**Kick-off: light-up rolling toy robot**

Our retail customers want a battery floor toy for young children: a robot that crosses the room by itself, with lights and music, and no remote control. We plan 200,000 a year.

What it must do:
- Run on hard, smooth indoor floors at 0.2 m/s or more.
- Get away from a wall or chair leg without a child's help.
- Move visibly above the waist as it runs. A child can also set the arms and head by hand, and they stay put.
- Stay within 145 mm wide, 130 mm deep and 210 mm high, however its limbs stop.
- Weigh under 350 g with cells.

Supply: 4.5 V from AA cells, which are up to 14.5 mm across and 50.5 mm long. One set must give four hours of play. The battery door needs a tool, and its fastener stays with it. A cell put in backwards must do no harm, and neither may a toy held still while switched on.

Rough handling, taken from the usual toy tests:
- a wrench of 0.45 N m at the chest, and the same at an arm
- a push of 50 N down on the head
- a forward pull of 67 N on a hand

The maker is a plastic toy moulder with hand-assembly benches. Its moulds may carry two slides at most. Assembly relies on screwdrivers, soldering irons and small presses, so any wire must be soldered while its joint is in plain view.

**Design reasoning**

**What the brief turns into**

The hard cases are a blocked toy, a held chest and a pulled hand. A 67 N pull on a hand 44 mm from the centre line twists the waist with 67 × 0.044 = 2.95 N m, far more than the 0.45 N m wrench. Four hours on one set of cells limits the current, and so the number of motors.

**1. Escaping from a wall with one motor**

Two driven wheels with a motor each and a bump switch would steer well. But a second motor adds 0.16 A to the 0.26 A I expect. Four hours would then take 1.7 Ah instead of 1.04 Ah, close to all that an AA cell gives.

I use one size 130 motor and a free turret 42 mm across under the body. An upright shaft drives the wheel axle through bevels of 10 and 14 teeth. When the wheels are blocked, the same shaft walks the turret round to a new heading. It does so with the tyres' pull at a lever of 10 × 10/14 = 7.1 mm. The tyre that works against this must run closer in than that, so the wheels sit 0.9 mm off centre, at 6.4 and 8.2 mm from the axis.

**2. Speed and pull**

The train to the wheels is 44/10 × 48/10 × 14/10 = 29.6. At 6,800 rpm the 20 mm tyres turn at 230 rpm, which is 0.24 m/s. The motor's 0.55 mN m gives 0.55 × 29.6 × 0.65 = 10.6 mN m at the axle, or 1.06 N at the floor. A tenth of the toy's weight, 0.3 N, is ample for rolling on a hard floor. The chest's drive takes at most 34/(144 × 0.65) = 0.36 mN m of the motor's torque, which still leaves 0.36 N.

**3. Three cells and a turret in one small body**

Laid flat behind the turret, three cells need 44 mm of floor. The heels would then end about 61 mm behind the waist, and with a hand reaching 80 mm ahead the toy would be 141 mm deep. So the cells stand upright in the back, above the heels, and the gearbox stands in front of them. Two plain idlers in the heels carry the rear.

**4. Movement above the waist from the same motor**

A second output turns an eccentric at 6,800/144 = 47 rpm. Its throw is 1.6 mm and it works 7 mm from the waist's axis, so the chest rocks asin(1.6/7) = 13 degrees each way.

Rods to each arm would add joints. Instead, each shoulder pivot has a lever 18.7 mm long whose ball stands in a fork fixed to the gearbox. The chest's twist drags the balls and swings the arms about 15 degrees, in opposite senses.

**5. A child who holds on**

- *Held chest:* a stalled motor could put 1.9 × 144 = 270 N mm on the crank, before losses. A spring-loaded dog clutch slips at 34 N mm, and the wheels keep running.
- *Wrenched chest:* at the end of the throw the clutch can't help, and the eccentric works 6.8 mm from the waist's axis, so 0.45 N m puts 0.45/0.0068 = 66 N on it. A 3 mm kingpin on the waist's axis takes the reaction. A lug on the collar stops the chest at 14 degrees.
- *Wrenched arm:* a lug on the pivot meets a rib in the arm. At the end of the throw the slanted lever works at 17.6 mm, and its ball presses on the fork with 0.45/0.0176 = 26 N. At 20.6 mm from the waist's axis, that also twists the chest with 0.53 N m, so this is the harder case for the eccentric: 0.53/0.0068 = 78 N.
- *Held wheels and turret:* the stalled motor draws 0.43 to 0.51 A. Its own fuse is sure to trip at 0.4 A, but a hot stall draws less once the cells fall below 4.5 × 0.40/0.43 = 4.2 V. So the fuse is glued against the motor's can, in a window through the gearbox's front half, where the can's heat trips it sooner; tests on fresh and worn cells must show that it opens in time and still holds the running 0.16 A.

**6. Poses that stay**

A rubber ring on each pivot, squeezed by 17%, holds the arm between 25 degrees below level and 45 above. A larger ring holds the head, which turns 30 degrees each way between stops.

**7. Cells the wrong way round**

Small shoulders stand beside each plus contact. The pip of a cell passes between them, and a flat end doesn't. Signs in the floor show the polarity. A second fuse, 0.75 A, guards against shorts.

**8. Light and sound**

One board behind the tinted chest window carries three lamps and is to carry the sound chip, which isn't in the model yet. Blue lamps light the visor and both ears. A 28 mm speaker sits behind holes in the back of the head.

**Making**

At 200,000 a year nearly everything is moulded.

- *Body shells, ABS, 1.5 mm walls (head 1.65):* they part at the toy's middle plane, the arms also on a slant at the elbow, and draw fore and aft with 1 degree of draft. Bosses and ribs follow the same line, so most need no slide.
- *Gearbox halves, ABS:* all upright shafts lie in the seam, so every bearing is two open half bores.
- *Gears, crank, fork, pivots and turret, acetal:* it runs on steel and ABS with a little grease.
- *Visor, ears and chest window, polycarbonate:* clear or translucent, and tough.
- *Wheels, polypropylene; tyres, TPE:* each tyre stretches over a bead on the rim.
- *Silver trim, ABS:* separate pieces, painted before they are heat-staked, so the body needs no mask there.
- *Shafts, 2 mm steel wire:* nickelled, and knurled where hubs are pressed on. The crank shaft is hardened.
- *Contacts, 0.4 mm steel:* stamped and nickelled. Springs are coiled, and the visor's reflector is die-cut film.
- *Bought:* motor, capacitor, speaker, switch, fuses, lamps, rubber rings, cable ties and 34 tapping screws of 2.3 mm.

**Assembly and service**

1. Stake the trim. Cement visor and window.
2. Press the gears on their shafts. Put the main shaft through the turret before its upper gear is pressed on, add axle and wheels, and close the turret's cover.
3. Lay the train and motor in one gearbox half, grease it, close it, and screw on the fork. Glue the motor's fuse to its can, through the window.
4. Fit contacts, fuse and switch to the rear skirt and solder their leads, then fit the gearbox, which hides the switch. Solder the motor's leads, tie all, and close the front. The base, with the idlers laid in it, goes on last and has no wire.
5. Lay the toy face down on its chest shell. Solder the board's leads, swing in the pivots and screw on the back.
6. Close each arm round its pivot and fist.
7. Pass the neck ring over the free leads, solder lamps and speaker, and close the head.
8. Put in the cells, screw on the door, and test.

The leads cross waist and neck near their axes with slack, and ties on both sides take any pull. Parents open only the battery door. Everything else comes apart with a screwdriver, except pressed, staked, tied, glued and soldered joints.

**Check against the brief**

| Target | Verdict |
|---|---|
| 145 × 130 × 210 mm | Met: 189 high; about 128 wide and 117 deep with the chest fully twisted and an arm at its longest reach |
| Under 350 g | Estimated at 270 to 310 g; weigh the first mouldings |
| 0.2 m/s | 0.24 m/s worked out for 4.5 V, but only 0.2 by 3.75 V or sooner; to be tested, also on worn cells, which may call for a faster gear ratio |
| Frees itself | To be tested; the levers are right whichever tyre bears the weight |
| Moves above the waist, holds poses | Movement met: chest 13 degrees each way, arms 15; the rings' grip to be tested |
| Lights and music | Open until the chip is chosen and drawn |
| Cells of 14.5 × 50.5 mm | Met: the bay is 44.2 mm wide, and 53.9 mm between contacts leaves 3.4 mm for a spring |
| Four hours | Needs 4 × 0.26 = 1.04 Ah, which an alkaline AA holds; to be tested |
| Door, reversed cell | Met: one captive screw; shoulders 0.7 mm above every plus contact, less than a pip's height |
| Held still, switched on | To be tested: stall is only just above the fuse's trip current when the motor is hot, and below it on worn cells; if the fuse opens too late, the motor needs a thermal cut-out |
| 0.45 N m at the chest | To be tested: 66 N at 2.1 mm on the 3 mm kingpin gives 52 MPa, near acetal's limit |
| 0.45 N m at an arm | Missed on paper: 78 N and 26 N together put up to 87 N on the kingpin, or 69 MPa at a sharp corner, more than acetal should bear; the stronger kingpin called for below must serve here too |
| 50 N on the head | To be tested, once the bending of the chest floor is worked out |
| 67 N on a hand | Missed on paper if the kingpin alone answers the lug |
| Two slides at most | Met: a fist takes two, for its grip and side hole; no other piece takes more |
| Soldering in plain view | Met: each joint is made before anything covers it |

The last load is the weak spot. The chest floor is 1.2 mm thick, and a straight lug that reached 14.8 mm from the axis would press on some 1.9 mm² of it with about 210 N. That is about 110 MPa, which ABS can't bear. So the lug reaches 17.8 mm, in a long notch, and its sides taper to meet the floor's edge flat. At a mean 14.3 mm from the axis it takes 2.95/0.0143 = 206 N on 5.05 × 1.2 = 6.1 mm², or 34 MPa, where ABS stands 40 or so.

The axis has to answer the lug with as much. The kingpin has 0.08 mm of play and the collar 0.25, so the kingpin meets that push first. Alone, with a section modulus of 2.65 mm³, it would bear 206 × 2.1/2.65 = 163 MPa, far more than acetal can. The crank takes a share, and only a test will show how much; the gussets only hold the gearbox's column, which carries both. A stronger kingpin, or a collar that takes over in time, has still to be worked out. The model has neither, and this holds up its release.

Two trade-offs remain. The skids clear the floor by 1.2 mm, so the toy is for smooth floors only. The single motor means that the chest can't move while the wheels rest.

design.py (build123d, millimetres) builds the pieces and their assembly, and ends with product, the parts list, where each made piece names the folder of its shop programs. Its other words: bodies: what moves as one, the first standing still; joins: how the copies of a body hold; joints: a tree, each at 0 in the pose drawn; holds_by: the pair that keeps a setting, or hand, or load; stops: copies that meet at the end of a range; loops: pins that close a linkage; couples: gears, screws, belts and cables; rolls: how it runs on the floor; cables: drawn only; order: each copy with the way it comes from, and how far; show: about six seconds of the product at work; along: threaded on before the wire is fixed; yearly: how many are made in a year; spec: the ratings, loads, sizes and flows of such a product; drives: what moves each axis. Part 1 of 3:

FILE: design.py
"""It faces -y; its left hand is at +x."""

from functools import cache
from math import acos, atan, atan2, copysign, cos, degrees, hypot, pi, radians, sin, tan

from build123d import *


FRONT, REAR = -1, 1  # the shells part at y = 0 and leave their moulds along y
WALL = 1.5
DRAFT = tan(radians(1))
RIB_DRAFT = tan(radians(0.6))
PLAY = 0.2
SEATED = 0.03  # the grease on a thrust face; gears are drawn where their tooth force pushes them
GATE_ROOM = 0.6  # free above the stub of a gear's gate
FAR = 300

# Tapping screws 2.3 and their bosses
SCREW_D, SCREW_HEAD_D, SCREW_HEAD_H = 2.3, 4.4, 1.9
PILOT_D, CLEAR_D, WELL_D, BOSS_D, PILLAR_D = 1.85, 2.5, 4.9, 4.6, 7.2
SPIGOT, SEAT = 1, 1.5  # a boss enters its pillar; the floor under the screw's head
STUD_D, STUD_HEAD_D, STUD_HEAD_H = 2.4, 3.8, 0.9  # heat-staked studs of the silver trim

# Head. Rows: x, lowest z, highest z, depth from the seam, fullness below and above
HEAD_ROWS = [(0, 130.5, 186.7, 32, (2.7, 2.5)), (9, 130.7, 186, 31.7, (2.6, 2.5)), (18, 131.8, 183.5, 30.5, (2.4, 2.5)),
             (27, 133.8, 178.8, 27.8, (2, 2.5)), (36, 136.8, 171.5, 20.5, (1.8, 2.4))]
HEAD_WALL, HEAD_SIDE_X, HELMET_STEP = 1.65, 33.4, 0.7
CROWN_GROOVE = (9, 13)  # from x to x, each side of the crown band
FACE = [(14, 141, 0), (27, 141, 8), (36, 149, 0), (36, 162, 0), (25, 174, 20), (CROWN_GROOVE[1], 177, 0), (CROWN_GROOVE[1], 195, 0),
        (CROWN_GROOVE[0], 195, 0), (CROWN_GROOVE[0], 177.5, 0)]
VISOR_Z, VISOR_Y, VISOR_R, VISOR_TILT = 158, -32.6, 88, 9  # the face is part of a leaning cylinder
VISOR = [(26, 146, 11.5), (26, 170.5, 12.5)]
BEZEL_W = 2.3
MOUTH = [(10.3, 134.5, 1.8), (14.6, 142.6, 7), (22, 146.2, 0), (22, 150, 0)]  # it blends into the bezel
GRILLE, GRILLE_RIBS, GRILLE_PITCH = [(8.6, 136.3, 0), (12, 144.2, 0)], 7, 2.7
EAR_Z, EAR_R, EAR_SEAT_R, EAR_SEAT_X, EAR_OUT_X = 154.5, 15.2, 18, 34.2, 39.2
ANTENNA_X, ANTENNA_D, ANTENNA_TOP = 37, 5.8, 189

# Torso. Profiles: x (for chest and back, depth from the seam), z, corner radius
WAIST_Z, SHOULDER_Z, TORSO_SIDE_X = 80, 117, 23.6
TORSO = [(28.6, 70, 0), (28.6, 97, 4), (TORSO_SIDE_X, 103, 3), (TORSO_SIDE_X, 126, 2)]
CHEST = [(27.5, 65, 0), (27.5, 102, 50), (22.5, 120, 14), (8, 128.8, 0)]
BACK = [(21, 65, 0), (21, 108, 30), (19, 122, 10), (6, 130, 0)]
CHEST_AXIS = 22  # chest and back are turned about an upright this far beyond the seam
FLANK = [(25, -16.4, 110), (18.6, -23, 100), (27.5, -17.2, 80)]
COLLARBONE = [(21, -14.5, 120), (TORSO_SIDE_X, -17.5, 109), (TORSO_SIDE_X, -2, 124)]
WINDOW = [(24.6, 70, 0), (19.8, 97, 40), (13.3, 114, 26), (4.5, 121.5, 7)]
WINDOW_SUNK, WINDOW_PROUD = 1.2, 0.7
LAMP_OPENING = [(0, 89.3, 24), (18.5, 98, 7), (11.2, 112.7, 20), (3.5, 118.9, 5)]
ARCH_TOP, ARCH_R = 88.4, 33  # the chest's lower edge, over the belly
NECK_R, NECK_TOP = 14.4, 130.2

# Skirt. Rows: z, inner x, outer x, depth from the seam, fullness
SOLE_Z, DECK_Z, BELLY_Y = 4.8, 79.4, -19.5
LEG_ROWS = [(0, 8, 35.4, 27.8, 6), (14, 8, 35.2, 27.8, 6), (28, 8, 35, 27.9, 6), (41, 8, 34.6, 28, 6), (53, 8, 33.4, 27.8, 5.5),
            (63, 8, 31.6, 26.9, 5.5), (72, 8, 29.3, 24.7, 5.5), (81, 8, 26.5, 19.5, 5)]
SEAT_DEPTHS = [(23.5, 4), (23.5, 4), (23.5, 3.8), (23.5, 3.4), (23.5, 3), (23.5, 3), (23, 3), (20, 3)]  # the rear, at the same rows
STRIP = [(-27.1, 19.6), (-22.6, DECK_Z)]  # y and z of the strip between the legs
COWL_R, COWL_RING_R, COWL_RING_TOP = 23.2, 23.9, 9.3
# Feet. Rows: y, inner x, outer x, lowest z, highest z, radius of the outer edge
INSTEP_ROWS = [(3, 11, 39, 0, 20.4, 5), (-26, 11.4, 38.5, 0, 19.7, 6), (-32.8, 11.5, 38.3, 0, 16.9, 6.5)]
TOE_ROWS = [(-29, 11.6, 38.2, 5.2, 17.6, 6.8), (-32, 11.7, 38, 5.3, 16.8, 6.5), (-43.5, 11.9, 33.2, 8, 12.7, 2.4)]
HEEL_ROWS = [(-3, 15, 39, 0, 20.4, 5), (24, 15.4, 38.3, 0, 19.8, 5), (37.3, 15.6, 36.3, 0, 12.5, 3)]
SIDE_PLATE, SIDE_PLATE_X = [(-25.5, 12, 0), (-18.5, 55, 17), (0, 55.7, 20), (11, 55, 9), (20, 12, 0)], 37.2
SIDE_BOSS = [(-13, 41, 15), (0, 41.5, 20), (9, 41, 12), (20.5, 22, 17), (13, 6.8, 10), (0, 6.3, 20), (-24, 6.8, 11), (-23, 24, 20)]
SIDE_BOSS_X, HUB_Z, HUB_R, RIVET_Z, RIVET_R = 39.8, 27.6, 9, 48.2, 4.6
KNEE_X, KNEE_Z, KNEE_FLOOR_Y, KNEE_W, KNEE_H, KNEE_T = 25.3, 47.3, -22.5, 13, 15.4, 3.4
DISH_W, DISH_H, DISH_RIM_Y = 20.6, 24.4, -28.3
BELT_TIP = (25.4, 78.3)
BELT_LOWER = [(0, 42.3, 18.5), (19.3, 65.3, 30)]
BELT_UPPER = (0, 56, 19)
BELT_Y, BELT_CURVE_R = -24.8, 120
HUMP_R, HUMP_TOP = 27, 87.3
TAB_W, TAB_BOTTOM, TAB_Y, BUTTON_Z, BUTTON_D = 15.4, 71, -25.2, 79, 10
CHEVRON_TOP, CHEVRON_PITCH, CHEVRONS = 52, 10.9, 3
CHEVRON = [(0, -5.2, 0.8), (9.3, -9.6, 0.4), (9.3, -6.9, 0.6), (0, 0.2, 0.8)]

# Arms, about the shoulder's axis with the forearm level
ARM_SEAM = [(0, 40), (0, -5.8), (-48, -43.3)]  # y and z: the seam follows the upper arm to the elbow
FOREARM_X, FOREARM_Z, WRIST_Y = 44.3, -17.3, -48.5
FOREARM = [(14.9, 4), (14.5, -33), (14.2, -33.3), (14.1, -38.5), (13.8, -38.8), (13.5, -45.3), (11.6, WRIST_Y)]  # radius, y
FOREARM_LINE, ELBOW_CAP, ELBOW_CAP_W = 0.3, [(15.8, -4), (14.4, -25)], 11.6  # the depth of the line along each side; the cap's radius and y
ELBOW_ROWS = [(-16.2, 1.28, 14.8, 0), (-9.5, 0.95, 13.5, 0.7), (-3.5, 0.55, 11.5, 1.2), (1.5, 0.2, 8.6, 1), (4.5, 0, 5.5, 0)]  # y, lean, radius, outward
UPPER_ARM_ROWS = [(-15, 37, 55, 25, 2.6), (-5, 36, 53.3, 20, 2.6), (6, 35, 50.5, 11, 2.6)]
UPPER_ARM_STEP, UPPER_ARM_STEP_Y = 0.4, -7
TRICEPS_ROWS = [(-14, 39.5, 51, 4.5, 2.2), (-9, 36.8, 53.6, 9, 2.4), (-4, 35.9, 53.1, 11.5, 2.6), (6, 35, 50.5, 12, 2.6)]
PAD_IN_X = 24.2
PAD_ROWS = [(22, -15, 9, 10, 2.3), (29, -15, 13.4, 13.5, 2.3), (37, -15, 14.5, 15.5, 2.3), (44, -15, 13, 16, 2.3),
            (50, -15, 9.3, 14.5, 2.3), (54, -14.5, 4.4, 11.5, 2.3), (56.6, -13.5, -1, 7, 2.3)]
PAD_HEM_Z, PAD_HEM_RISE, PAD_BANDS = -5.6, 0.95, [(8.5, 0.4), (3.5, 0.8)]  # armour bands: half width, height
PAD_TAIL = [(38, PAD_HEM_Z, 0), (43, -11.5, 3), (54, -11.5, 4), (55, PAD_HEM_Z, 0)]  # runs into the elbow with no undercut
PAD_DIMPLE, PAD_DIMPLE_R = (49.5, -6.4, 13.9), 4  # centre of the ball that hollows it; two more on the crest would be undercuts
SHIELD = [(PAD_IN_X, 10.6, 1.5), (PAD_IN_X, -5, 2), (29.5, -13, 1), (36, -13, 1), (49, 7, 1), (44.5, 12.9, 7), (35, 15.3, 16)]
SHIELD_FACE = [(27, -13.5, 0), (38, -16.5, 0), (32, -7, 12.5)]
SHIELD_CHIN = [(38, -16.5, 0), (27, -13.5, 0), (35, -14, -8)]
SHIELD_CHEEK = [(48.5, -14.8, 7), (38, -16.5, 0), (35.5, -14.1, -8)]
SHIELD_CHEVRONS = [[(30.3, 3), (27.8, 8.2), (31.8, 13)], [(34.4, 3), (32.6, 8.2), (37.8, 13.2)], [(38.6, 3), (37.4, 7.7), (44.6, 11)]]
SHIELD_CHEVRON_W, SHIELD_CHEVRON_H = 2.4, 1
SHIELD_FIELD, SHIELD_FIELD_H = [(25.6, 2.2, 0.5), (38, 2.2, 1), (46.4, 8.3, 0.5), (43.8, 12.3, 6), (35, 14.3, 14), (25.6, 10.2, 0.5)], 0.3  # inside its rim
LEFT_POSE, RIGHT_POSE = 20, 0  # degrees below level
PALM = [(-11, -10.6, 1.5), (8.5, -10.6, 1.5), (8.5, 10.4, 1.5), (-11, 10.4, 1.5)]
PALM_L, FIST_ROLL, FINGERS, FINGER_PITCH, FINGER_Z = 9, 7, 4, 4.5, -8
FINGER = [(7, -6, 0), (6.4, -13, 1), (-2.5, -18.5, 0.8), (-10.2, -13.6, 0.8), (-10.5, -6, 0)]
THUMB, THUMB_Y = (-9.8, -6, 6.5, 10), -15
GRIP, GRIP_FLOOR = [(-5.6, -9.2, 0.6), (4, -9.2, 0.6), (4, -12, 0.6), (-2.5, -15.8, 0.6), (-5.6, -13.8, 0.6)], 3.6
FIST_HOLE_D, FIST_HOLE_Y = 4.6, -4.7

# Head, inside
HEAD_SCREWS = [(16, 176, -10), (20, 141, -4)]  # x, z, and y of the joint
REFLECTOR_Y, REFLECTOR_T, REFLECTOR_SCREWS = -17, 0.5, (139.5, 175)
SPEAKER_Y, SPEAKER_Z, SOUND_HOLE_D, SOUND_RINGS = 25.5, 158, 3, [(0, 1), (4.9, 7), (9.8, 14)]
EAR_FLANGE_R, EAR_FLANGE_X, EAR_FLAT_Z = 16.4, (30.2, 31.5), 15.3
EAR_RIB_X, EAR_RIB_Z, EAR_RIB_T, EAR_RIB_NOTCH = 26.5, 12, 1, 12.3  # inner edge, height from the ear's axis, thickness, depth of the flange's notch
EAR_LAMP_X = 32.6  # the mouth of the lamp's socket in each ear
NECK_JOURNAL_R, NECK_GROOVE_R, NECK_BORE_R, NECK_FLANGE_R, NECK_PASSAGE_R = 9.2, 8.05, 9.35, 10.7, 6.7
NECK_RING_Z, HEAD_FLOOR_Z, NECK_FLANGE_TOP, NECK_STOP_R, NECK_TURN = 132.3, 134.1, 136.5, 11, 30

# Torso, inside
TORSO_SCREWS = [(8, 121, 0), (21.7, 83.7, 0)]
TORSO_FLOOR, WAIST_R, WAIST_PLAY = (88.75, 89.95), 13, 0.25
WAIST_LUG, WAIST_STOP = (1.75, 17.8), 14  # half width at the tip, and reach, of the collar's lug; it stops the chest just past the crank's throw
WINDOW_PEGS = (17.6, 86.2)
BOARD_W, BOARD_H, BOARD_T, BOARD_Y, BOARD_Z = 39, 17.6, 1.2, -13.3, 107.1
BOARD_HOLES = [(-16.5, 5.9), (16.5, 5.9)]
LAMPS = [(0, 4.5), (-8.5, -4.6), (8.5, -4.6)]  # blue-white, yellow-green, red
LAMP_PITCH, LEAD_HOLE_D = 2.54, 0.9
PADS = {"plus": (12, -7), "minus": (-12, -7), "speaker +": (12, 3.2), "speaker -": (11.3, 6.2), "visor +": (-9, 6.2), "visor -": (-12, 6.2)}
TONGUE_Z, TONGUE_TIP_Y, PRONG_W, TONGUE_ROOT_X = (100.7, 103.1), -10.8, 5.3, 11

# Shoulder pivots. Each has two bearings in the torso and two in its arm
PIVOT_R, PIVOT_TAIL_R, PIVOT_NECK_R, PIVOT_DRUM_R, PIVOT_GROOVE_R, PIVOT_PLAY = 4.5, 3.5, 3.8, 4.8, 3.65, 0.1  # the ring is squeezed by 17%
PIVOT_TAIL_X, PIVOT_DRUM_X, PIVOT_RING_X, PIVOT_END_X = (13.2, 14.7), 26, 33, 35.2
LEVER_X, LEVER_T, LEVER_L, BALL_R = 20.1, 1.8, 18.7, 2
# From level, a hand sets an arm on its pivot until the pivot's lug meets a rib in the arm. The driven swing adds to both ends,
# and still keeps the arm clear of the skirt and of the turned head.
POSE_DOWN, POSE_UP = 25, 45
POSE_LUG_X, POSE_LUG_W, POSE_LUG_R = (27.2, 30.6), 4, 7.6
SHOULDER_SCREW = (40, 4)

# Skirt and base, inside
SKIRT_SCREWS = [(8.6, 67.4, 1), (30.5, 22.2, -14)]  # the upper two are driven between the cells' springs
BELT_STUD = (9, 60)
SOLE = [(14.5, -20, 0), (14.7, -30, 1), (35.6, -30, 1), (36.3, 0, 20), (34.6, 34.5, 1), (18.6, 34.5, 1), (18.2, 19.8, 0)]
BASE_Z, BASE_SCREWS = (4.9, 6.4), [(23, -21.6, 20.5), (13, 15.6, 10.5)]  # x, y, height of the joint
SKID, SKID_D, SKID_Z = (29.5, -27.2), 4.8, 1.2
IDLER, IDLER_D, IDLER_W = (27, 25), 14, 5
SWITCH_Z, SWITCH_SIZE, SWITCH_LEVER, SWITCH_TRAVEL, SWITCH_PITCH = 10.2, (12.7, 6.9, 8), (4, 3, 4), 4, 4.7  # between the heels
CELL_D, CELL_L, CELL_PITCH, CELL_Y = 14.3, 50.3, 14.6, 16  # AA cells, IEC LR6
BAY_X, BAY_Z, BAY_FLOOR_Y, BAY_WALL = 22.1, (19.2, 73.9), 8.5, 1.25
DOOR_Y, DOOR_SCREW_Z, DOOR_TAB_W, DOOR_RIB_H, HOOK_X, HOOK_W = (23.7, 25.1), 76.3, 16, 3.4, 6.5, 5
SWITCH_Y = DOOR_Y[0] - SWITCH_SIZE[2]
DOOR_SCREW_L, DOOR_SCREW_NECK = 7, (1.6, 1.9)  # its thread is wound through the door, which then holds it by the neck
CONTACT_T, CONTACT_W, CONTACT_H, CONTACT_LINK_W, CONTACT_TAG_W = 0.4, 5.8, 13.2, 2.6, 3
LUG_W, LUG_FOLD = 2, 1.5  # folded over behind the bay's floor
LUG_X = ([(LUG_W - CONTACT_W) / 2], [-CELL_PITCH / 2, CELL_PITCH / 2])  # on an end and on a bridge contact
LUG_BEND = BAY_WALL + 0.02
LUG_L = LUG_BEND + CONTACT_T + LUG_FOLD
TAG_X, TAG_HOLE_D, TAG_HOLE_Y = (CONTACT_W - CONTACT_TAG_W) / 2, 0.9, -3.2
PLUS_RECESS, PLUS_SHOULDER_W = 0.6, 1.5  # IEC 60086-5: the pip of a cell reaches a plus contact, its flat end doesn't
CELL_SPRING_D, CELL_SPRING_WIRE, CELL_SPRING_FREE = 5.4, 0.5, 6.5
CELL_SPRING_L = BAY_Z[1] - BAY_Z[0] - 2 * CONTACT_T - CELL_L

# Drive. All upright shafts lie in the gearbox's seam, the main and crank shafts on the turret's axis
TURRET_Y, TURRET_R, TURRET_GAP, TURRET_RIM_Z, TURRET_DECK = -7, 21, 0.6, 1.6, (6, 7.2)
TURRET_NECK_R, TURRET_NECK_PLAY, TURRET_TOP, TURRET_NECK_TOP = 2.6, 0.05, 17.6, 26  # it leans 0.7 degrees at most
HOUSING_X, HOUSING, HOUSING_WALL = 0.9, (5.7, 6), 1  # round the bevel gears: its middle, half width and half length
TURRET_SCREW_Y, COVER_Z, COVER_SEAT_Z = 10, 2.8, 4.8
WHEEL_D, WHEEL_RIM_D, WHEEL_W, WHEEL_HUB, BEAD, TYRE_STRETCH = 20, 16, 2.6, (-0.2, 3.8), 0.5, 0.8
# The shaft turns the turret with the tyres' pull at a lever of 7.1, the wheel's radius over the bevel ratio. The tyre whose pull works
# against that runs only 6.4 from the axis, so a blocked turret swivels whichever tyre bears the weight; the other, at 8.2, steadies it.
WHEEL_X = HOUSING[0] + 0.3  # each side of the housing's middle
MODULE, PRESSURE, SHIFT, BACKLASH = 0.5, radians(20), 0.3, 0.1
PINION_TEETH, CROWN_TEETH, WHEEL_TEETH, LAY_TEETH, CLUTCH_TEETH, AXLE_TEETH = 10, 44, 48, 24, 34, 14
BEVEL_PINION, BEVEL_WHEEL, BEVEL_BACKLASH = (2.9, 5.8, 3.5), (1.9, 4.9, 4.5), 0.16  # module 0.6; toe and back from the apex, outer radius
LAY_X = -MODULE * (PINION_TEETH + WHEEL_TEETH) / 2
PINION_L, PINION_COLLAR, PINION_REACH = 5, 1.1, MODULE * (PINION_TEETH / 2 + SHIFT)
SHAFT_D, TIGHT_D, CLOSE_D, FREE_D, SHAFT_HEAD = 2, 1.96, 2.1, 2.16, (3, 0.6)
SHAFTS = {"main": (12.3, 24), "lay": (24.2, 40), "crank": (53, 50.6), "axle": (-8.9, 19.6), "idler": (-6, 12)}  # start, length
MOTOR_X, MOTOR_Z, MOTOR_D, MOTOR_FLATS, MOTOR_L, MOTOR_TAB = 1.3, 44.5, 20.1, 15.1, 25, 6.6  # size 130
LAY_WHEEL_Z, MAIN_WHEEL_Z, CLUTCH_WHEEL_Z = (28.3, 30.7), (31.3, 33.5), (58, 61)
CLUTCH_Z, CLUTCH_R, CLUTCH_DOGS, CLUTCH_SPRING, COLLAR_Z = 54.6, 4.2, 6, (6, 0.6, 9), (66.8, 71)  # spring: outer, wire, free
CRANK_Z, CRANK_R, THROW = (100.2, 104.6), 3.6, 1.6  # an eccentric, close above its bearing
KINGPIN_D = 3  # on the waist's axis, level with the crank: it takes the crank's push, so the collar carries only weight
CASE_WALL = 1.2
# The gearbox's chambers: x, radius, floor, roof
CHAMBERS = [(0, 12.8, 27.4, 34.2), (LAY_X, 12.8, 27.4, 48.4), (LAY_X, 2.8, 25.4, 29), (LAY_X, 7.1, 49.7, 63.1),
            (0, 9.6, 54.5, 62.5), (0, 4.6, 61, 71.3), (0, 2.8, 72.5, 91.2)]
CASE_FLANGE = [(-24.4, 20.7, 2.8), (-17, 20.7, 2), (-12, 22.7, 0), (7, 22.7, 0), (24, 27, 3), (24, 61.5, 3), (-22, 61.5, 3), (-29, 55, 3),
               (-29, 39, 0), (-34.4, 35, 2), (-34.4, 30.5, 2), (-26, 26.6, 0)]
CASE_HEAD, CASE_HEAD_T, CASE_FLANGE_T, CASE_SEAT_Y = (9.4, 92.2, 99.8), 2.6, 1.3, 2.4
CASE_SCREWS, CASE_MOUNTS, FORK_SCREW = [(-21.2, 23.6), (-25.7, 53.3)], [(20.6, 30), (20, 58), (-31.3, 33)], (6.5, 94.7)
COLUMN_WEB, CRADLE_Z = [(3.5, 81, 0), (6.6, 86, 0), (6.6, 93, 0)], (89.3, 91.5)  # the waist collar holds the column by its webs, against push and twist
BEARER_X, BEARER_Z, BEARER_REACH = 3, (35.45, 39.2), 10.5  # ribs of both skirt shells take a push from above to the gearbox
TIE_W, TIE_T, TIE_HEAD, LEAD_D = 2.5, 1, (3.6, 5, 4.7), 0.9  # cable ties hold the leads on both sides of waist and neck
COLUMN_TIE_Z, CHEST_TIE_Y, HEAD_TIE_Y = 77.5, -5, -9
COLUMN_R, TIE_POST_R = CHAMBERS[-1][1] + CASE_WALL, BOSS_D / 2 + 0.07
FORK_X, FORK_SLOT_X, FORK_W, FORK_T, FORK_TAB_T = 22.4, 17.2, 11.2, 2.6, 1.5


def outline(corners, inset=0):
    """A closed wire through corners (u, v, radius), drawn in by inset."""
    spots = [Vector(u, v) for u, v, _ in corners]
    sense = copysign(1, sum(a.cross(b).Z for a, b in zip(spots, spots[1:] + spots[:1])))
    bends = []
    for before, spot, after, (*_, radius) in zip(spots[-1:] + spots, spots, spots[1:] + spots[:1], corners):
        a, b = (spot - before).normalized(), (after - spot).normalized()
        turn = atan2(a.cross(b).Z, a.dot(b)) * sense
        spot = spot + Vector(-a.Y - b.Y, a.X + b.X) * (sense * inset / (1 + a.dot(b)))
        r = radius and max(radius - inset * copysign(1, turn), 0.2)
        reach = r * tan(abs(turn) / 2)
        bends.append((spot - a * reach, r and spot + (b - a).normalized() * (r / cos(turn / 2) - r), spot + b * reach))
    edges = []
    for (start, middle, end), following in zip(bends, bends[1:] + bends[:1]):
        edges += [Edge.make_three_point_arc(start, middle, end)] if (end - start).length else []
        edges.append(Edge.make_line(end, following[0]))
    return Wire(edges)


def mirrored(half):
    """The corners of a symmetric outline, from those of its +x half."""
    return half + [(-u, v, r) for u, v, r in reversed(half) if u]


def oblong(u0, u1, v0, v1, radius=0):
    return [(u0, v0, radius), (u1, v0, radius), (u1, v1, radius), (u0, v1, radius)]


def across(axis, at):
    """The sketch plane square to an axis: (y, z) for x, (x, z) for y, (x, y) for z."""
    return {"x": Plane.YZ.offset(at), "y": Plane.XZ.offset(-at), "z": Plane.XY.offset(at)}[axis]


def prism(corners, axis, *stations):
    """An outline carried along an axis through stations (place, inset)."""
    return Solid.make_loft([across(axis, at) * outline(corners, inset) for at, inset in stations], ruled=True)


def drafted(corners, axis, root, tip, inset=0, draft=DRAFT):
    """An outline that narrows from its root to its tip."""
    return prism(corners, axis, (root, inset), (tip, inset + abs(tip - root) * draft))


def cupped(corners, side, depth, inset=0):
    """An outline drafted from just beyond the seam to a depth."""
    return drafted(corners, "y", -side * (1 + inset), side * (depth - inset), inset - (1 + inset) * DRAFT)


def turned(profile, axis, u=0, v=0, inset=0):
    """A profile (radius, place along the axis[, corner radius]) revolved about an axis through (u, v)."""
    centre = across(axis, 0).from_local_coords((u, v))
    way, out = {"x": ((1, 0, 0), (0, 0, 1)), "y": ((0, 1, 0), (0, 0, -1)), "z": ((0, 0, 1), (0, 1, 0))}[axis]
    plane = Plane(centre, x_dir=out, z_dir=Vector(out).cross(Vector(way)))
    return Solid.revolve(plane * Face(outline([(*p, 0)[:3] for p in profile], inset)), 360, Axis(centre, way))


def pin(axis, u, v, tip, root, d, draft=0):
    """A round pin, d across at its tip, that grows toward its root."""
    return turned([(0, tip), (d / 2, tip), (d / 2 + abs(root - tip) * draft, root), (0, root)], axis, u, v)


def faceted(solid, point, normal, inset=0):
    """What is left behind a plane."""
    normal = Vector(normal).normalized()
    return solid - Solid.make_cylinder(FAR, FAR, Plane(Vector(point) - normal * inset, z_dir=normal))


def facet(points, hand=1):
    """Point and forward normal of the plane through three points, or of its mirror image."""
    a, b, c = (Vector(hand * x, y, z) for x, y, z in points)
    normal = (b - a).cross(c - a)
    return a, normal * -copysign(1, normal.Y)


def pair(solid):
    return [solid, solid.mirror(Plane.YZ)]


def both(places):
    return [(hand * u, *rest) for u, *rest in places for hand in (1, -1)]


def half_oval(low, high, depth, fullness, past):
    """Points of a full-cornered half oval, evenly spaced, that leans in from the seam."""
    half, fine = (high - low) / 2, []
    for k in range(721):
        c, s = cos(k * pi / 720), sin(k * pi / 720) if k < 720 else 0
        power = 2 / (fullness[c > 0] if isinstance(fullness, tuple) else fullness)
        rise = s**power * (depth + past)
        fine.append((low + half + (half - rise * DRAFT) * copysign(abs(c) ** power, c), rise - past))
    run = [0]
    for a, b in zip(fine, fine[1:]):
        run.append(run[-1] + hypot(b[0] - a[0], b[1] - a[1]))
    points = []
    for k in range(1, 16):
        i = next(i for i, s in enumerate(run) if s > run[-1] * k / 16)
        t = (run[-1] * k / 16 - run[i - 1]) / (run[i] - run[i - 1])
        points.append(tuple(a + (b - a) * t for a, b in zip(fine[i - 1], fine[i])))
    return [fine[0], *points, fine[-1]], run[-1] / 16


def hull(rows, axis, side, inset=0, past=1):
    """One side of a smooth body, lofted along x or z through rows (place, low, high, depth, fullness)."""
    sections = []
    for k, (at, *sizes, fullness) in enumerate(rows):
        a, b = rows[max(k - 1, 0)], rows[min(k + 1, len(rows) - 1)]
        low, high, depth = (size + way * inset * hypot(1, (b[i] - a[i]) / (b[0] - a[0]))
                            for i, size, way in zip((1, 2, 3), sizes, (1, -1, -1)))
        points, step = half_oval(low, high, depth, fullness, past + inset / 4)
        spot = lambda u, d, at: Vector(at, side * d, u) if axis == "x" else Vector(u, side * d, at)
        curve = Edge.make_spline([spot(u, d, at) for u, d in points], [spot(-DRAFT * step, way * step, 0) for way in (1, -1)],
                                 parameters=list(range(17)), scale=False)
        sections.append(Wire([curve, Edge.make_line(curve @ 1, curve @ 0)]))
    return Solid.make_loft(sections)


def beyond_seam(side):
    """All that lies on the other shell's side."""
    return prism(oblong(-FAR, FAR, -FAR, FAR), "y", (0, 0), (-side * FAR, 0))


# Skins. Each gives one side's outer body; with an inset, the room inside it.
@cache
def skull(side, inset):
    rows = [(-x, *rest) for x, *rest in reversed(HEAD_ROWS[1:])] + HEAD_ROWS
    return hull(rows, "x", side, inset)


def face_round(inset):
    axis = Plane((0, VISOR_Y, VISOR_Z)).rotated((-VISOR_TILT, 0, 0))
    return Solid.make_cylinder(VISOR_R - inset, 100, Plane(axis.from_local_coords((0, VISOR_R, -50)), x_dir=(1, 0, 0), z_dir=axis.z_dir))


@cache
def head_skin(side, inset=0):
    with BuildPart() as head:
        add(skull(side, inset and inset + HEAD_WALL - WALL))
        if not inset:
            sunk = [mirrored(FACE)] if side == FRONT else [oblong(hand * CROWN_GROOVE[0], hand * CROWN_GROOVE[1], 176, 195) for hand in (1, -1)]
            add([prism(corners, "y", (-side * 0.5, 0.2), (side * 45, -0.3)) - skull(side, HELMET_STEP) for corners in sunk], mode=Mode.SUBTRACT)
        add(drafted(oblong(-HEAD_SIDE_X, HEAD_SIDE_X, 120, 200), "y", -side * 3, side * 45, inset), mode=Mode.INTERSECT)
        if not inset:
            add(pair(faceted(pin("x", 0, EAR_Z, 36, 32, 2 * EAR_SEAT_R - 0.6, 0.15), (EAR_SEAT_X, 0, 0), (1, side * DRAFT, 0))))
        if side == FRONT:
            bezel = prism(mirrored(VISOR), "y", (-14, inset - BEZEL_W - 2.5), (-26.5, inset - BEZEL_W - 0.6), (-40, inset - BEZEL_W + 0.3))
            mouth = prism(mirrored(MOUTH), "y", (-12, inset - 1.6), (-40, inset + 0.3))
            add((bezel + mouth) & face_round(inset))
    return head.part


def chest_round(side, inset):
    profile = [(depth + CHEST_AXIS, z, r) for depth, z, r in (CHEST if side == FRONT else BACK)]
    rim = outline(profile + [(5, profile[-1][1] + 8, 0), (5, profile[0][1], 0)], inset)
    axis = Axis((0, -side * CHEST_AXIS, 0), (0, 0, 1))
    start = Plane(axis.position, x_dir=(-side, 0, 0), z_dir=(0, side, 0))
    return Solid.revolve(start * Face(rim), -180, axis)


def arch():
    return pin("y", 0, ARCH_TOP - ARCH_R, -10, -40, 2 * ARCH_R)


@cache
def torso_skin(side, inset=0):
    body = cupped(mirrored(TORSO), side, 40, inset) & chest_round(side, inset)
    if side == FRONT:
        for hand in (1, -1):
            body = faceted(faceted(body, *facet(FLANK, hand), inset), *facet(COLLARBONE, hand), inset)
        body -= prism(mirrored(WINDOW), "y", (-12, -inset), (-40, -inset - 1)) - chest_round(side, inset + WINDOW_SUNK)
    if not inset:
        body = faceted(body, (0, 0, WAIST_Z), (0, side * DRAFT, -1))
    return body + turned([(0, 118), (NECK_R - inset, 118), (NECK_R - inset, NECK_TOP - 0.2 - inset), (0, NECK_TOP + 0.4 - inset)], "z")


def foot(rows, inset):
    rows = rows[:-1] + [(rows[-1][0] - copysign(inset, rows[-1][0]), *rows[-1][1:])]
    return Solid.make_loft([across("y", y) * outline([(x0, z0, 0), (x1, z0, 0), (x1, z1, r), (x0, z1, 0)], inset * 1.05)
                            for y, x0, x1, z0, z1, r in rows], ruled=True)


def oval(x, y, z, w, h):
    return Wire([Edge.make_ellipse(h / 2, w / 2, Plane((x, y, z), x_dir=(0, 0, 1), z_dir=(0, 1, 0)))])


def behind_strip(solid, inset):
    (y0, z0), (y1, z1) = STRIP
    return faceted(solid, (0, y0, z0), (0, z0 - z1, y1 - y0), inset)


@cache
def skirt_skin(side, inset=0):
    if side == FRONT:
        strip = behind_strip(cupped(oblong(-15, 15, STRIP[0][1] - 2 * inset, 90), side, 40, inset), inset)
        body = strip + pair(hull(LEG_ROWS, "z", side, inset))
        lap = mirrored(BELT_LOWER + [(BELT_TIP[0] + 4, BELT_TIP[1] + 8.5, 0)])
        body -= prism(lap, "y", (BELLY_Y + inset, -0.3 - inset), (-23.5, -0.5 - inset), (-31, -5.5 - inset * 1.3))
        dish = [(KNEE_FLOOR_Y + inset, KNEE_W + 0.6 + inset, KNEE_H + 0.6 + inset), (DISH_RIM_Y, DISH_W + 2.4 * inset, DISH_H + 2.4 * inset)]
        body -= pair(Solid.make_loft([oval(KNEE_X, y, KNEE_Z, w, h) for y, w, h in dish]))
    else:
        body = hull([(z, -x, x, *depth) for (z, _, x, *_), depth in zip(LEG_ROWS, SEAT_DEPTHS)], "z", side, inset)
    body = faceted(body, (0, 0, DECK_Z), (0, side * DRAFT, 1), inset)
    hump = pin("y", 0, HUMP_TOP - HUMP_R, (BELLY_Y + inset) if side == FRONT else 4 - inset, -side * (1 + inset), 2 * (HUMP_R - 0.3 - inset), DRAFT)
    body += faceted(hump, (0, 0, 75), (0, 0, -1))
    if side == FRONT:
        cowl = pin("z", 0, TURRET_Y, 0, STRIP[0][1] + 1 + inset, 2 * (COWL_R - inset))
        body += faceted(cowl, (0, *STRIP[0]), (0, -3, 1), inset)
        tab = mirrored([(TAB_W / 2, TAB_BOTTOM, TAB_W / 2 - 0.1), (TAB_W / 2, 84.6, 0), (0, 87.6, 9)])
        body += drafted(tab, "y", BELLY_Y + 3, TAB_Y + inset, inset)
    body += pair(foot(INSTEP_ROWS if side == FRONT else HEEL_ROWS, inset))
    plate = faceted(prism(SIDE_PLATE, "x", (27, inset + 0.5), (32.5, inset - 1.6), (40, inset + 1.3)), (SIDE_PLATE_X, 0, 18), (1, side * 0.035, 0.04), inset)
    boss = faceted(prism(SIDE_BOSS, "x", (32 + inset, 1.4 * inset - 3), (42, inset + 1.1)), (SIDE_BOSS_X, 0, 0), (1, side * 0.035, 0), inset)
    body += pair(plate) + pair(boss)
    body = faceted(body, (0, 0, SOLE_Z), (0, side * RIB_DRAFT, -1), inset)
    return body + pair(foot(TOE_ROWS, inset)) if side == FRONT else body


def beyond_arm_seam(side):
    corners = [(y, z, 0) for y, z in ARM_SEAM] + [(-side * FAR, ARM_SEAM[-1][1] - 1, 0), (-side * FAR, ARM_SEAM[0][1], 0)]
    return prism(corners, "x", (-FAR, 0), (FAR, 0))


def elbow_section(y, lean, r, out):
    plane = Plane((FOREARM_X + out, y, FOREARM_Z), x_dir=(0, lean, 1), z_dir=(0, 1, -lean))
    return Wire([Edge.make_ellipse(r * hypot(1, lean) + 0.01, r, plane)])


def forearm_line(way):
    """A V along the outer (1) or inner (-1) side of the forearm."""
    vee = [(-FOREARM_LINE, 0), (FOREARM_LINE, 0.7), (FOREARM_LINE, -0.7)]
    return Solid.make_loft([across("y", y) * outline([(FOREARM_X + way * (r + out), FOREARM_Z + up, 0) for out, up in vee]) for r, y in FOREARM], ruled=True)


def elbow_cap():
    (_, rear), (_, front) = ELBOW_CAP
    sector = drafted(oblong(FOREARM_X + 10, FOREARM_X + 20, FOREARM_Z - ELBOW_CAP_W / 2, FOREARM_Z + ELBOW_CAP_W / 2), "y", rear + 1, front - 1)
    return turned([(0, rear), *ELBOW_CAP, (0, front)], "y", FOREARM_X, FOREARM_Z) & sector


@cache
def arm_skin(side, inset=0):
    pad = hull(PAD_ROWS[:-1] if inset else PAD_ROWS, "x", side, inset)
    if not inset:
        for half, height in PAD_BANDS:
            pad += faceted(hull(PAD_ROWS, "x", side, -height), (0, side * half, 0), (0, side, 0))
    hem = [(55, PAD_HEM_Z, 1.5)] if side == FRONT else PAD_TAIL
    pad &= cupped([(PAD_IN_X + 1, PAD_HEM_Z, 0), *hem, (62, 4, 0), (62, 30, 0), (PAD_IN_X + 1, 30, 0)], side, 40, inset)
    if side == FRONT:
        shield = cupped(SHIELD, side, 30, inset)
        for points in (SHIELD_FACE, SHIELD_CHIN, SHIELD_CHEEK):
            shield = faceted(shield, *facet(points), inset)
        pad = faceted(faceted(pad, *facet(SHIELD_FACE), inset + 0.6), *facet(SHIELD_CHEEK), inset + 0.6)
        pad = faceted(pad, (0, 0, PAD_HEM_Z), (0, -PAD_HEM_RISE, -1), inset + 0.2)
        upper = hull(UPPER_ARM_ROWS, "z", side, inset or UPPER_ARM_STEP)
        if not inset:
            upper += faceted(hull(UPPER_ARM_ROWS, "z", side, past=0.6), (0, UPPER_ARM_STEP_Y, 0), (0, -1, 0.35))
        profile = [FOREARM[0], FOREARM[-2], FOREARM[-1]] if inset else FOREARM
        profile = [(r - inset, y + inset * (0.5 + 0.5 * (y == WRIST_Y))) for r, y in profile]
        forearm = turned([(0, profile[0][1]), *profile, (0, profile[-1][1])], "y", FOREARM_X, FOREARM_Z)
        if not inset:
            forearm = forearm - [forearm_line(1), forearm_line(-1)] + elbow_cap()
    else:
        shield = faceted(drafted(SHIELD, "y", -11 - inset, 6 - inset, inset - (11 + inset) * DRAFT), (0, 6, PAD_HEM_Z - 0.6), (0, 1, -1), inset)
        shield = faceted(shield, (0, 0, 8), (0, 0.4, 1), inset)
        upper = hull(TRICEPS_ROWS, "z", side, inset, 4).moved(Pos(0, -3, 0))
        upper += drafted(PAD_TAIL + [(55, -3, 0), (PAD_TAIL[0][0], -3, 0)], "y", -9 - inset, 0.5, inset - 9.1 * DRAFT - inset * DRAFT)
        forearm = Solid.make_loft([elbow_section(y - inset * (1 - lean), lean, r - inset * (0.5 + min(lean, 0.5)), out) for y, lean, r, out in ELBOW_ROWS])
    return shield + pad + upper + forearm


@cache
def within(skin, side):
    """The room up to the middle of a shell's wall, and the other shell's side: it trims ribs and bosses."""
    return skin(side, WALL / 2) + (beyond_arm_seam(side) if skin is arm_skin else beyond_seam(side))


# A screwed joint at y: a boss from the front shell enters a pillar from the rear one.
def boss(x, z, y=0):
    return pin("y", x, z, y + SPIGOT, y - 45, BOSS_D, RIB_DRAFT)


def pilot(x, z, mouth, depth=7.4):
    way = copysign(1, depth)
    return turned([(0, mouth + way), (PILOT_D / 2 + 0.3, mouth + way), (PILOT_D / 2 + 0.3, mouth), (PILOT_D / 2, mouth - 0.3 * way),
                   (PILOT_D / 2 - abs(depth) * RIB_DRAFT, mouth - depth), (0, mouth - depth)], "y", x, z)


def pillar(x, z, y=0):
    return pin("y", x, z, y, y + 60, PILLAR_D, RIB_DRAFT)


def well(x, z, y=0):
    r, floor = WELL_D / 2, y + SPIGOT + SEAT
    return turned([(0, y - 1), (r, y - 1), (r - 0.05, y + SPIGOT), (CLEAR_D / 2, y + SPIGOT), (CLEAR_D / 2, floor), (r, floor),
                   (r + 60 * RIB_DRAFT, floor + 60), (0, floor + 60)], "y", x, z)


def rib(x0, x1, z0, z1, side, tip=0):
    """A rib that stands on a shell's wall and ends at y = tip."""
    return drafted(oblong(min(x0, x1), max(x0, x1), z0, z1), "y", tip + side * 45, tip, -45 * RIB_DRAFT, RIB_DRAFT)


# Head
def head_openings():
    return [pin("x", 0, EAR_Z, hand * 31, hand * 36, 2 * (EAR_R + 0.15)) for hand in (1, -1)] + [pin("z", 0, 0, 128, 137, 2 * NECK_BORE_R)]


def ear_ribs(z, side):
    """They stand on the side wall, and take a push on the ear; its flange lies in their notch."""
    notch = drafted(oblong(EAR_FLANGE_X[0] - 0.25, EAR_OUT_X, z - 2, z + 2), "y", -side, side * EAR_RIB_NOTCH, -RIB_DRAFT, RIB_DRAFT)
    return pair(rib(EAR_RIB_X, HEAD_SIDE_X, z - EAR_RIB_T / 2, z + EAR_RIB_T / 2, side) - notch)


def head_fittings(side):
    """The floor round the neck, and what holds and clocks the ears."""
    fittings = [rib(-13.4, 13.4, 128, HEAD_FLOOR_Z - 0.15, side)]
    for way in (1, -1):
        fittings += ear_ribs(EAR_Z + way * EAR_RIB_Z, side)
        fittings.append(rib(way * EAR_FLANGE_X[0], way * 34, EAR_Z + EAR_FLAT_Z + 0.3, 178, side))
    return fittings


def visor_pane(inset, outer, inner):
    return drafted(mirrored(VISOR), "y", -20, -40, inset - 0.15) & (face_round(outer) - face_round(inner))


def make_head_front():
    with BuildPart() as shell:
        add(head_skin(FRONT) - beyond_seam(FRONT))
        add(head_skin(FRONT, WALL), mode=Mode.SUBTRACT)
        bosses = [boss(*joint) for joint in both(HEAD_SCREWS)] + [boss(0, z, REFLECTOR_Y - SPIGOT) for z in REFLECTOR_SCREWS]
        add([feature & within(head_skin, FRONT) for feature in bosses + head_fittings(FRONT)])
        add([pilot(x, z, y + SPIGOT, y + 20.5) for x, z, y in both(HEAD_SCREWS)], mode=Mode.SUBTRACT)
        add([pilot(0, z, REFLECTOR_Y, depth) for z, depth in zip(REFLECTOR_SCREWS, (12, 6.5))], mode=Mode.SUBTRACT)
        add(head_openings(), mode=Mode.SUBTRACT)
        add(drafted(mirrored(VISOR), "y", -20, -40, -0.2) - face_round(4.5), mode=Mode.SUBTRACT)
        add(drafted(mirrored(VISOR), "y", -12, -40, -1.6) & (face_round(WALL) - face_round(12)), mode=Mode.SUBTRACT)  # the visor's seat
        bars = [prism(oblong(x - 0.9, x + 0.9, GRILLE[0][1] + 0.6, GRILLE[1][1] - 0.6), "y", (-25, 0), (-45, 0))
                for x in (GRILLE_PITCH * (k - (GRILLE_RIBS - 1) / 2) for k in range(GRILLE_RIBS))]
        add(prism(mirrored(GRILLE), "y", (-28, 0), (-40, 0)) - bars - face_round(0.5), mode=Mode.SUBTRACT)
    return shell.part


def make_head_rear():
    with BuildPart() as shell:
        add(head_skin(REAR) - beyond_seam(REAR))
        add(head_skin(REAR, WALL), mode=Mode.SUBTRACT)
        seat = turned([(12.4, SPEAKER_Y), (14.15, SPEAKER_Y), (14.25, SPEAKER_Y - 2), (15.4, SPEAKER_Y - 2), (15.6, 35), (12.2, 35)], "y", 0, SPEAKER_Z)
        stops = [rib(hand * NECK_STOP_R, hand * 13.2, 132, NECK_FLANGE_TOP + 0.2, REAR) for hand in (1, -1)]
        pillars = [pillar(*joint) for joint in both(HEAD_SCREWS)]
        add([feature & within(head_skin, REAR) for feature in [seat] + stops + pillars + head_fittings(REAR)])
        add([well(*joint) for joint in both(HEAD_SCREWS)] + head_openings(), mode=Mode.SUBTRACT)
        add([pin("y", r * sin(2 * pi * k / count), SPEAKER_Z + r * cos(2 * pi * k / count), SPEAKER_Y + 0.5, 35, SOUND_HOLE_D, DRAFT)
             for r, count in SOUND_RINGS for k in range(count)], mode=Mode.SUBTRACT)
    return shell.part


def make_visor():
    with BuildPart() as visor:
        add(visor_pane(0.1, 0.15, WALL + 0.05))
        add(visor_pane(-1.1, WALL + 0.05, WALL + 1.25) - drafted(mirrored(VISOR), "y", -19, -41, 1.1))  # flange, cemented in
    return visor.part


def reflector_outline():
    low, high = (z - VISOR_Z for z in REFLECTOR_SCREWS)
    return mirrored([(4.6, low - 4.6, 3), (4.6, -13, 1), (25, -13, 8), (25, 13.5, 8), (4.6, 13.5, 1), (4.6, high + 4.6, 3)])


def reflector_holes():
    return [(0, 0, 5.1)] + [(0, z - VISOR_Z, 3) for z in REFLECTOR_SCREWS]  # for the lamp and the screws


def make_reflector():
    with BuildPart() as film:
        with BuildSketch():
            add(Face(outline(reflector_outline())))
            for x, y, d in reflector_holes():
                with Locations((x, y)):
                    Circle(d / 2, mode=Mode.SUBTRACT)
        extrude(amount=REFLECTOR_T)
    return film.part


def ear_cap():
    x0, x1 = EAR_FLANGE_X
    with BuildPart() as cap:
        add(turned([(EAR_R - 1.4, x0), (EAR_FLANGE_R, x0), (EAR_FLANGE_R, x1), (EAR_R, x1), (EAR_R - 0.1, 35.6, 2), (13.5, EAR_OUT_X, 0.6),
                    (12, EAR_OUT_X), (11.4, EAR_OUT_X - 0.6), (7, EAR_OUT_X - 0.6), (6.2, EAR_OUT_X + 0.2), (4.8, EAR_OUT_X + 0.2),
                    (4.2, EAR_OUT_X - 0.3), (2.4, EAR_OUT_X + 0.4, 4), (0, EAR_OUT_X + 0.4), (0, EAR_OUT_X - 1.9), (12.7, EAR_OUT_X - 1.9),
                    (EAR_R - 1.5, 35.2)], "x"))
        add(pin("x", 0, 0, EAR_LAMP_X, EAR_OUT_X - 1.7, 5, DRAFT) - pin("x", 0, 0, EAR_OUT_X - 1.9, EAR_LAMP_X - 1, 3.05, RIB_DRAFT))  # the lamp's socket
        add(prism(oblong(-9, 9, EAR_FLAT_Z, 20), "x", (x0 - 1, 0), (x1 + 0.1, 0)), mode=Mode.SUBTRACT)  # a flat clocks it
    return cap.part


def make_right_ear():
    with BuildPart() as ear:
        add(ear_cap())
        mirror(about=Plane.YZ, mode=Mode.REPLACE)
    return ear.part


def make_left_ear():
    r, top = ANTENNA_D / 2, ANTENNA_TOP - EAR_Z
    with BuildPart() as ear:
        add(ear_cap())
        rod = turned([(0, 12.6), (r, 12.6), (r, top, r - 0.6), (0, top)], "z", ANTENNA_X)
        add(faceted(faceted(rod, (EAR_SEAT_X + 0.1, 0, 0), (-1, 0, 0)), (EAR_OUT_X, 0, 14), (1, 0, -0.3)) - pin("x", 0, 0, 30, 37.2, 27, 0.2))
        add(prism(oblong(-r, r, EAR_R - 1.1, EAR_FLAT_Z), "x", (EAR_SEAT_X + 0.1, 0), (ANTENNA_X + 0.25, 0.02)))
        add(prism(oblong(-r, r, 14, 17), "x", (29, 0), (EAR_SEAT_X, 0)) - pin("x", 0, 0, 28, 35, 2 * EAR_R - 0.3), mode=Mode.SUBTRACT)  # clears the antenna's core
        add(drafted(oblong(-0.75, 0.75, EAR_R + 3, top - 2, 0.7), "x", 33, ANTENNA_X + 0.6), mode=Mode.SUBTRACT)  # cored from the head's side
    return ear.part


# Torso
def torso_openings():
    bearings = pair(pin("x", 0, SHOULDER_Z, 18, 25, 2 * (PIVOT_R + PIVOT_PLAY)))
    bearings += pair(pin("x", 0, SHOULDER_Z, PIVOT_TAIL_X[0] - 0.6, 18.5, 2 * (PIVOT_TAIL_R + PIVOT_PLAY)))
    return bearings + [pin("z", 0, 0, 125, 140, 2 * NECK_PASSAGE_R), pin("z", 0, 0, 86, 92, 2 * (WAIST_R + WAIST_PLAY))]


def neck_journal():
    low, high, top = NECK_RING_Z - 1, NECK_RING_Z + 1, NECK_FLANGE_TOP
    return turned([(0, NECK_TOP - 0.5), (11, NECK_TOP - 0.5), (11, NECK_TOP + 0.3), (NECK_JOURNAL_R, NECK_TOP + 0.4), (NECK_JOURNAL_R, low),
                   (NECK_GROOVE_R, low + 0.05), (NECK_GROOVE_R, high - 0.05), (NECK_JOURNAL_R, high), (NECK_JOURNAL_R, HEAD_FLOOR_Z + 0.15),
                   (NECK_FLANGE_R, HEAD_FLOOR_Z + 0.25), (NECK_FLANGE_R, top), (0, top + 0.2)], "z")


def torso_fittings(side):
    """The floor that runs on the waist collar, and the shoulders' bearing plates; the inner front ones pass above the board."""
    low = BOARD_Z + BOARD_H / 2 + 0.5 if side == FRONT else SHOULDER_Z - 6
    return [rib(-30, 30, *TORSO_FLOOR, side), *pair(rib(LEVER_X + LEVER_T / 2 + 0.25, 24, SHOULDER_Z - 8, 126, side)), *pair(rib(*PIVOT_TAIL_X, low, 126, side))]


def make_torso_front():
    lug_x = NECK_STOP_R * cos(radians(NECK_TURN))
    with BuildPart() as shell:
        add(torso_skin(FRONT) + neck_journal() - beyond_seam(FRONT))
        add(cupped(oblong(-lug_x, lug_x, HEAD_FLOOR_Z + 0.3, NECK_FLANGE_TOP - 0.1), FRONT, 14, -0.08) & pin("z", 0, 0, 130, 140, 25.4) - beyond_seam(FRONT))
        add(torso_skin(FRONT, WALL), mode=Mode.SUBTRACT)
        posts = [(x, BOARD_Z + z) for x, z in BOARD_HOLES]
        bosses = [boss(*joint) for joint in both(TORSO_SCREWS)] + [boss(x, z, BOARD_Y - BOARD_T - SPIGOT) for x, z in posts]
        add([feature & within(torso_skin, FRONT) for feature in bosses + torso_fittings(FRONT)])
        add([pilot(x, z, y + SPIGOT, y + 16) for x, z, y in both(TORSO_SCREWS)] + [pilot(x, z, BOARD_Y - BOARD_T, 5.4) for x, z in posts], mode=Mode.SUBTRACT)
        add(torso_openings() + [arch()], mode=Mode.SUBTRACT)
        add(prism(mirrored(LAMP_OPENING), "y", (-12, 0.3), (-40, -0.2)), mode=Mode.SUBTRACT)
        add([pin("y", x, z, -18, -30, 2.1) for x, z in both([WINDOW_PEGS])], mode=Mode.SUBTRACT)
    return shell.part


def make_torso_rear():
    slot, eye, near = CRANK_R + 0.08, KINGPIN_D / 2 + 0.08, TURRET_Y + THROW
    notch = WAIST_LUG[0] * cos(radians(WAIST_STOP)) + WAIST_LUG[1] * sin(radians(WAIST_STOP))
    with BuildPart() as shell:
        add(torso_skin(REAR) + neck_journal() - beyond_seam(REAR))
        add(torso_skin(REAR, WALL), mode=Mode.SUBTRACT)
        tongue = prism(mirrored([(eye - 0.02, eye, eye - 0.1), (eye + 0.02, -eye, 0), (slot, near + 1.8, 0), (slot + 0.07, TONGUE_TIP_Y + 1.2, 0),
                                 (slot + 1, TONGUE_TIP_Y, 0), (slot + PRONG_W, TONGUE_TIP_Y, 0.8), (TONGUE_ROOT_X, 25, 0)]), "z", (98, 0), (106, 0))
        tongue &= rib(-20, 20, *TONGUE_Z, REAR, TONGUE_TIP_Y - 1)  # the crank works in its slot, and the kingpin in the slot's end
        gussets = pair(rib(notch + 0.9, notch + 2.1, TORSO_FLOOR[0] + 0.5, TORSO_FLOOR[1] + 4, REAR, WAIST_R + 1.1))  # they brace the floor beside its notch
        add([feature & within(torso_skin, REAR) for feature in [tongue] + gussets + [pillar(*joint) for joint in both(TORSO_SCREWS)] + torso_fittings(REAR)])
        add([well(*joint) for joint in both(TORSO_SCREWS)] + torso_openings(), mode=Mode.SUBTRACT)
        add(prism(mirrored([(notch + 0.07, 10, 0), (notch - 0.03, WAIST_LUG[1] + 0.9, 1.5)]), "z", (86, 0), (92, 0)), mode=Mode.SUBTRACT)  # for the collar's lug
    return shell.part

def make_chest_window():
    with BuildPart() as window:
        add(drafted(mirrored(WINDOW), "y", -14, -35, -0.2) & (chest_round(FRONT, -WINDOW_PROUD) - chest_round(FRONT, WINDOW_SUNK - 0.05)))
        add([pin("y", x, z, -20, -30, 2) & chest_round(FRONT, 0.3) for x, z in both([WINDOW_PEGS])])
        add(arch(), mode=Mode.SUBTRACT)
        add(prism(oblong(-30, 30, 60, WAIST_Z + 0.6), "y", (-10, 0), (-40, 0)), mode=Mode.SUBTRACT)
    return window.part


# Arms
def arm_openings():
    return [pin("x", 0, 0, PAD_IN_X - 1, 27, 2 * (PIVOT_NECK_R + PIVOT_PLAY)),
            pin("x", 0, 0, PIVOT_DRUM_X - 0.1, PIVOT_END_X + 0.3, 2 * (PIVOT_DRUM_R + PIVOT_PLAY))]


def arm_fittings(side):
    """The ledge behind the pivot's drum, the rib that grips its friction ring, and the stop for its lug."""
    turn, half = radians(POSE_UP if side == FRONT else POSE_DOWN), POSE_LUG_W / 2
    top = POSE_LUG_R * cos(turn) - half * sin(turn) + 0.2
    stop = faceted(rib(PIVOT_DRUM_X - 0.6, PIVOT_RING_X, top - 2.6, top, side), (0, side * half * cos(turn), -half * sin(turn)), (0, -side * cos(turn), sin(turn)))
    bearing = rib(PIVOT_RING_X - 1.6, PIVOT_RING_X + 1.6, -7.4, 16, side, -3 * (side == REAR)) - beyond_arm_seam(side)
    return [rib(PAD_IN_X + 0.9, PIVOT_DRUM_X + 0.05, -5.5, 6, side), stop, bearing]


def at_wrist(hand=1):
    return Pos(hand * FOREARM_X, WRIST_Y, FOREARM_Z) * Rot(0, -hand * FIST_ROLL, 0)


@cache
def make_left_arm_front():
    point, normal = facet(SHIELD_FACE)
    half = SHIELD_CHEVRON_W / 2
    with BuildPart() as shell:
        add(arm_skin(FRONT) - beyond_arm_seam(FRONT))
        add(faceted(drafted(SHIELD_FIELD, "y", -3, -20, -0.1), point, normal, -SHIELD_FIELD_H))
        for line in SHIELD_CHEVRONS:
            bar = [(x + half, z - 0.2 * k * k, 0) for k, (x, z) in enumerate(line)] + [(x - half, z + 0.2 * k, 0) for k, (x, z) in enumerate(line)][::-1]
            add(faceted(drafted(bar, "y", -3, -20, -0.1), point, normal, -SHIELD_CHEVRON_H))
        with Locations(PAD_DIMPLE):
            Sphere(PAD_DIMPLE_R, mode=Mode.SUBTRACT)
        add(at_wrist() * drafted(PALM, "y", 2.6, -1.2, WALL + 0.06))  # clocks the fist
        add(arm_skin(FRONT, WALL), mode=Mode.SUBTRACT)
        add([feature & within(arm_skin, FRONT) for feature in [boss(*SHOULDER_SCREW)] + arm_fittings(FRONT)])
        add([pilot(*SHOULDER_SCREW, SPIGOT, 10), pin("y", FOREARM_X, FOREARM_Z, WRIST_Y - 3, WRIST_Y + 3, WELL_D + 0.1)] + arm_openings(), mode=Mode.SUBTRACT)
    return shell.part


ARM_JOINTS = [(*SHOULDER_SCREW, 0), (FOREARM_X, FOREARM_Z, WRIST_Y + WALL)]  # the lower screw holds the fist too


@cache
def make_left_arm_rear():
    with BuildPart() as shell:
        add(arm_skin(REAR) - beyond_arm_seam(REAR))
        add(arm_skin(REAR, WALL), mode=Mode.SUBTRACT)
        add([feature & within(arm_skin, REAR) for feature in [pillar(*joint) for joint in ARM_JOINTS] + arm_fittings(REAR)])
        add([well(*joint) for joint in ARM_JOINTS] + arm_openings(), mode=Mode.SUBTRACT)
    return shell.part


def fist_side_cores():
    return [pin("x", FIST_HOLE_Y, 0, 5, 12, FIST_HOLE_D, DRAFT), drafted(GRIP, "z", 14, GRIP_FLOOR)]


def fist_room(inset):
    fingers = prism(FINGER[1:-1] + [(FINGER[-1][0], -2, 0), (FINGER[0][0], -2, 0)], "z", (-12, inset + 1), (12, inset + 1))
    return drafted(PALM, "y", 1, inset - PALM_L, inset - DRAFT) + (fingers & drafted(oblong(-12, 12, PALM[0][1] + 0.5, GRIP_FLOOR), "y", 0, -20, inset))


@cache
def make_left_fist():
    with BuildPart() as fist:
        add(prism(FINGER, "z", (-12, 1), (12, 1)))
        for z in (FINGER_Z + k * FINGER_PITCH for k in range(FINGERS)):
            add(prism(FINGER, "z", (z - 2, 1.1), (z - 1.2, 0), (z + 1.2, 0), (z + 2, 1.1)))
        reach = FINGER_PITCH / 2 - 0.2
        add(drafted(oblong(-13, 13, FINGER_Z - reach, FINGER_Z + (FINGERS - 1) * FINGER_PITCH + reach), "y", -5, -20), mode=Mode.INTERSECT)
        add(drafted(PALM, "y", 0, -PALM_L))
        add(prism(oblong(*THUMB, 0.8), "y", (-8, 0), (THUMB_Y + 0.6, 0.15), (THUMB_Y, 0.6)))
        add(fist_room(WALL), mode=Mode.SUBTRACT)
        add(pin("y", 0, 0, WALL + SPIGOT, -20, BOSS_D - 0.1, RIB_DRAFT) & (fist_room(WALL / 2) + beyond_seam(FRONT)))
        add([pilot(0, 0, WALL + SPIGOT, 15)] + fist_side_cores(), mode=Mode.SUBTRACT)
    return fist.part


def other_hand(left):
    with BuildPart() as right:
        add(left)
        mirror(about=Plane.YZ, mode=Mode.REPLACE)
    return right.part


def make_right_arm_front():
    return other_hand(make_left_arm_front())


def make_right_arm_rear():
    return other_hand(make_left_arm_rear())


def make_right_fist():
    return other_hand(make_left_fist())


def pivot_core():
    return pin("x", 0, 0, PIVOT_END_X - 1.4, PIVOT_TAIL_X[0] - 3, 3, RIB_DRAFT)


def make_shoulder_pivot():
    x0, x1, tail = LEVER_X - LEVER_T / 2, LEVER_X + LEVER_T / 2, PIVOT_TAIL_X[0] - 0.2
    low, high = PIVOT_RING_X - 1, PIVOT_RING_X + 1
    with BuildPart() as pivot:
        add(turned([(0, tail - 0.1), (PIVOT_TAIL_R, tail, 0.3), (PIVOT_TAIL_R, x0 - 0.1, 0.6), (6.5, x0 + 0.1), (6.5, x1 - 0.05), (PIVOT_R, x1 + 0.05),
                    (PIVOT_R, PAD_IN_X - 0.3), (PIVOT_NECK_R, PAD_IN_X - 0.25, 0.4), (PIVOT_NECK_R, PIVOT_DRUM_X, 0.3), (PIVOT_DRUM_R, PIVOT_DRUM_X + 0.03),
                    (PIVOT_DRUM_R, low), (PIVOT_GROOVE_R, low + 0.05, 0.3), (PIVOT_GROOVE_R, high - 0.05, 0.3), (PIVOT_DRUM_R, high),
                    (PIVOT_DRUM_R, PIVOT_END_X - 0.5), (PIVOT_DRUM_R - 0.4, PIVOT_END_X - 0.1), (0, PIVOT_END_X)], "x"))
        add(prism(mirrored([(4.6, -3.5, 0), (1.2, 2.2 - LEVER_L, 0), (1.2, 0.5 - LEVER_L, 0)]), "x", (x0 + 0.12, 0), (x1 - 0.08, 0)))
        add(prism(oblong(-POSE_LUG_W / 2, POSE_LUG_W / 2, 3, POSE_LUG_R, 0.5), "x", *((x, 0) for x in POSE_LUG_X)))
        with Locations((LEVER_X, 0, -LEVER_L)):
            Sphere(BALL_R)
        add(pivot_core(), mode=Mode.SUBTRACT)
    return pivot.part
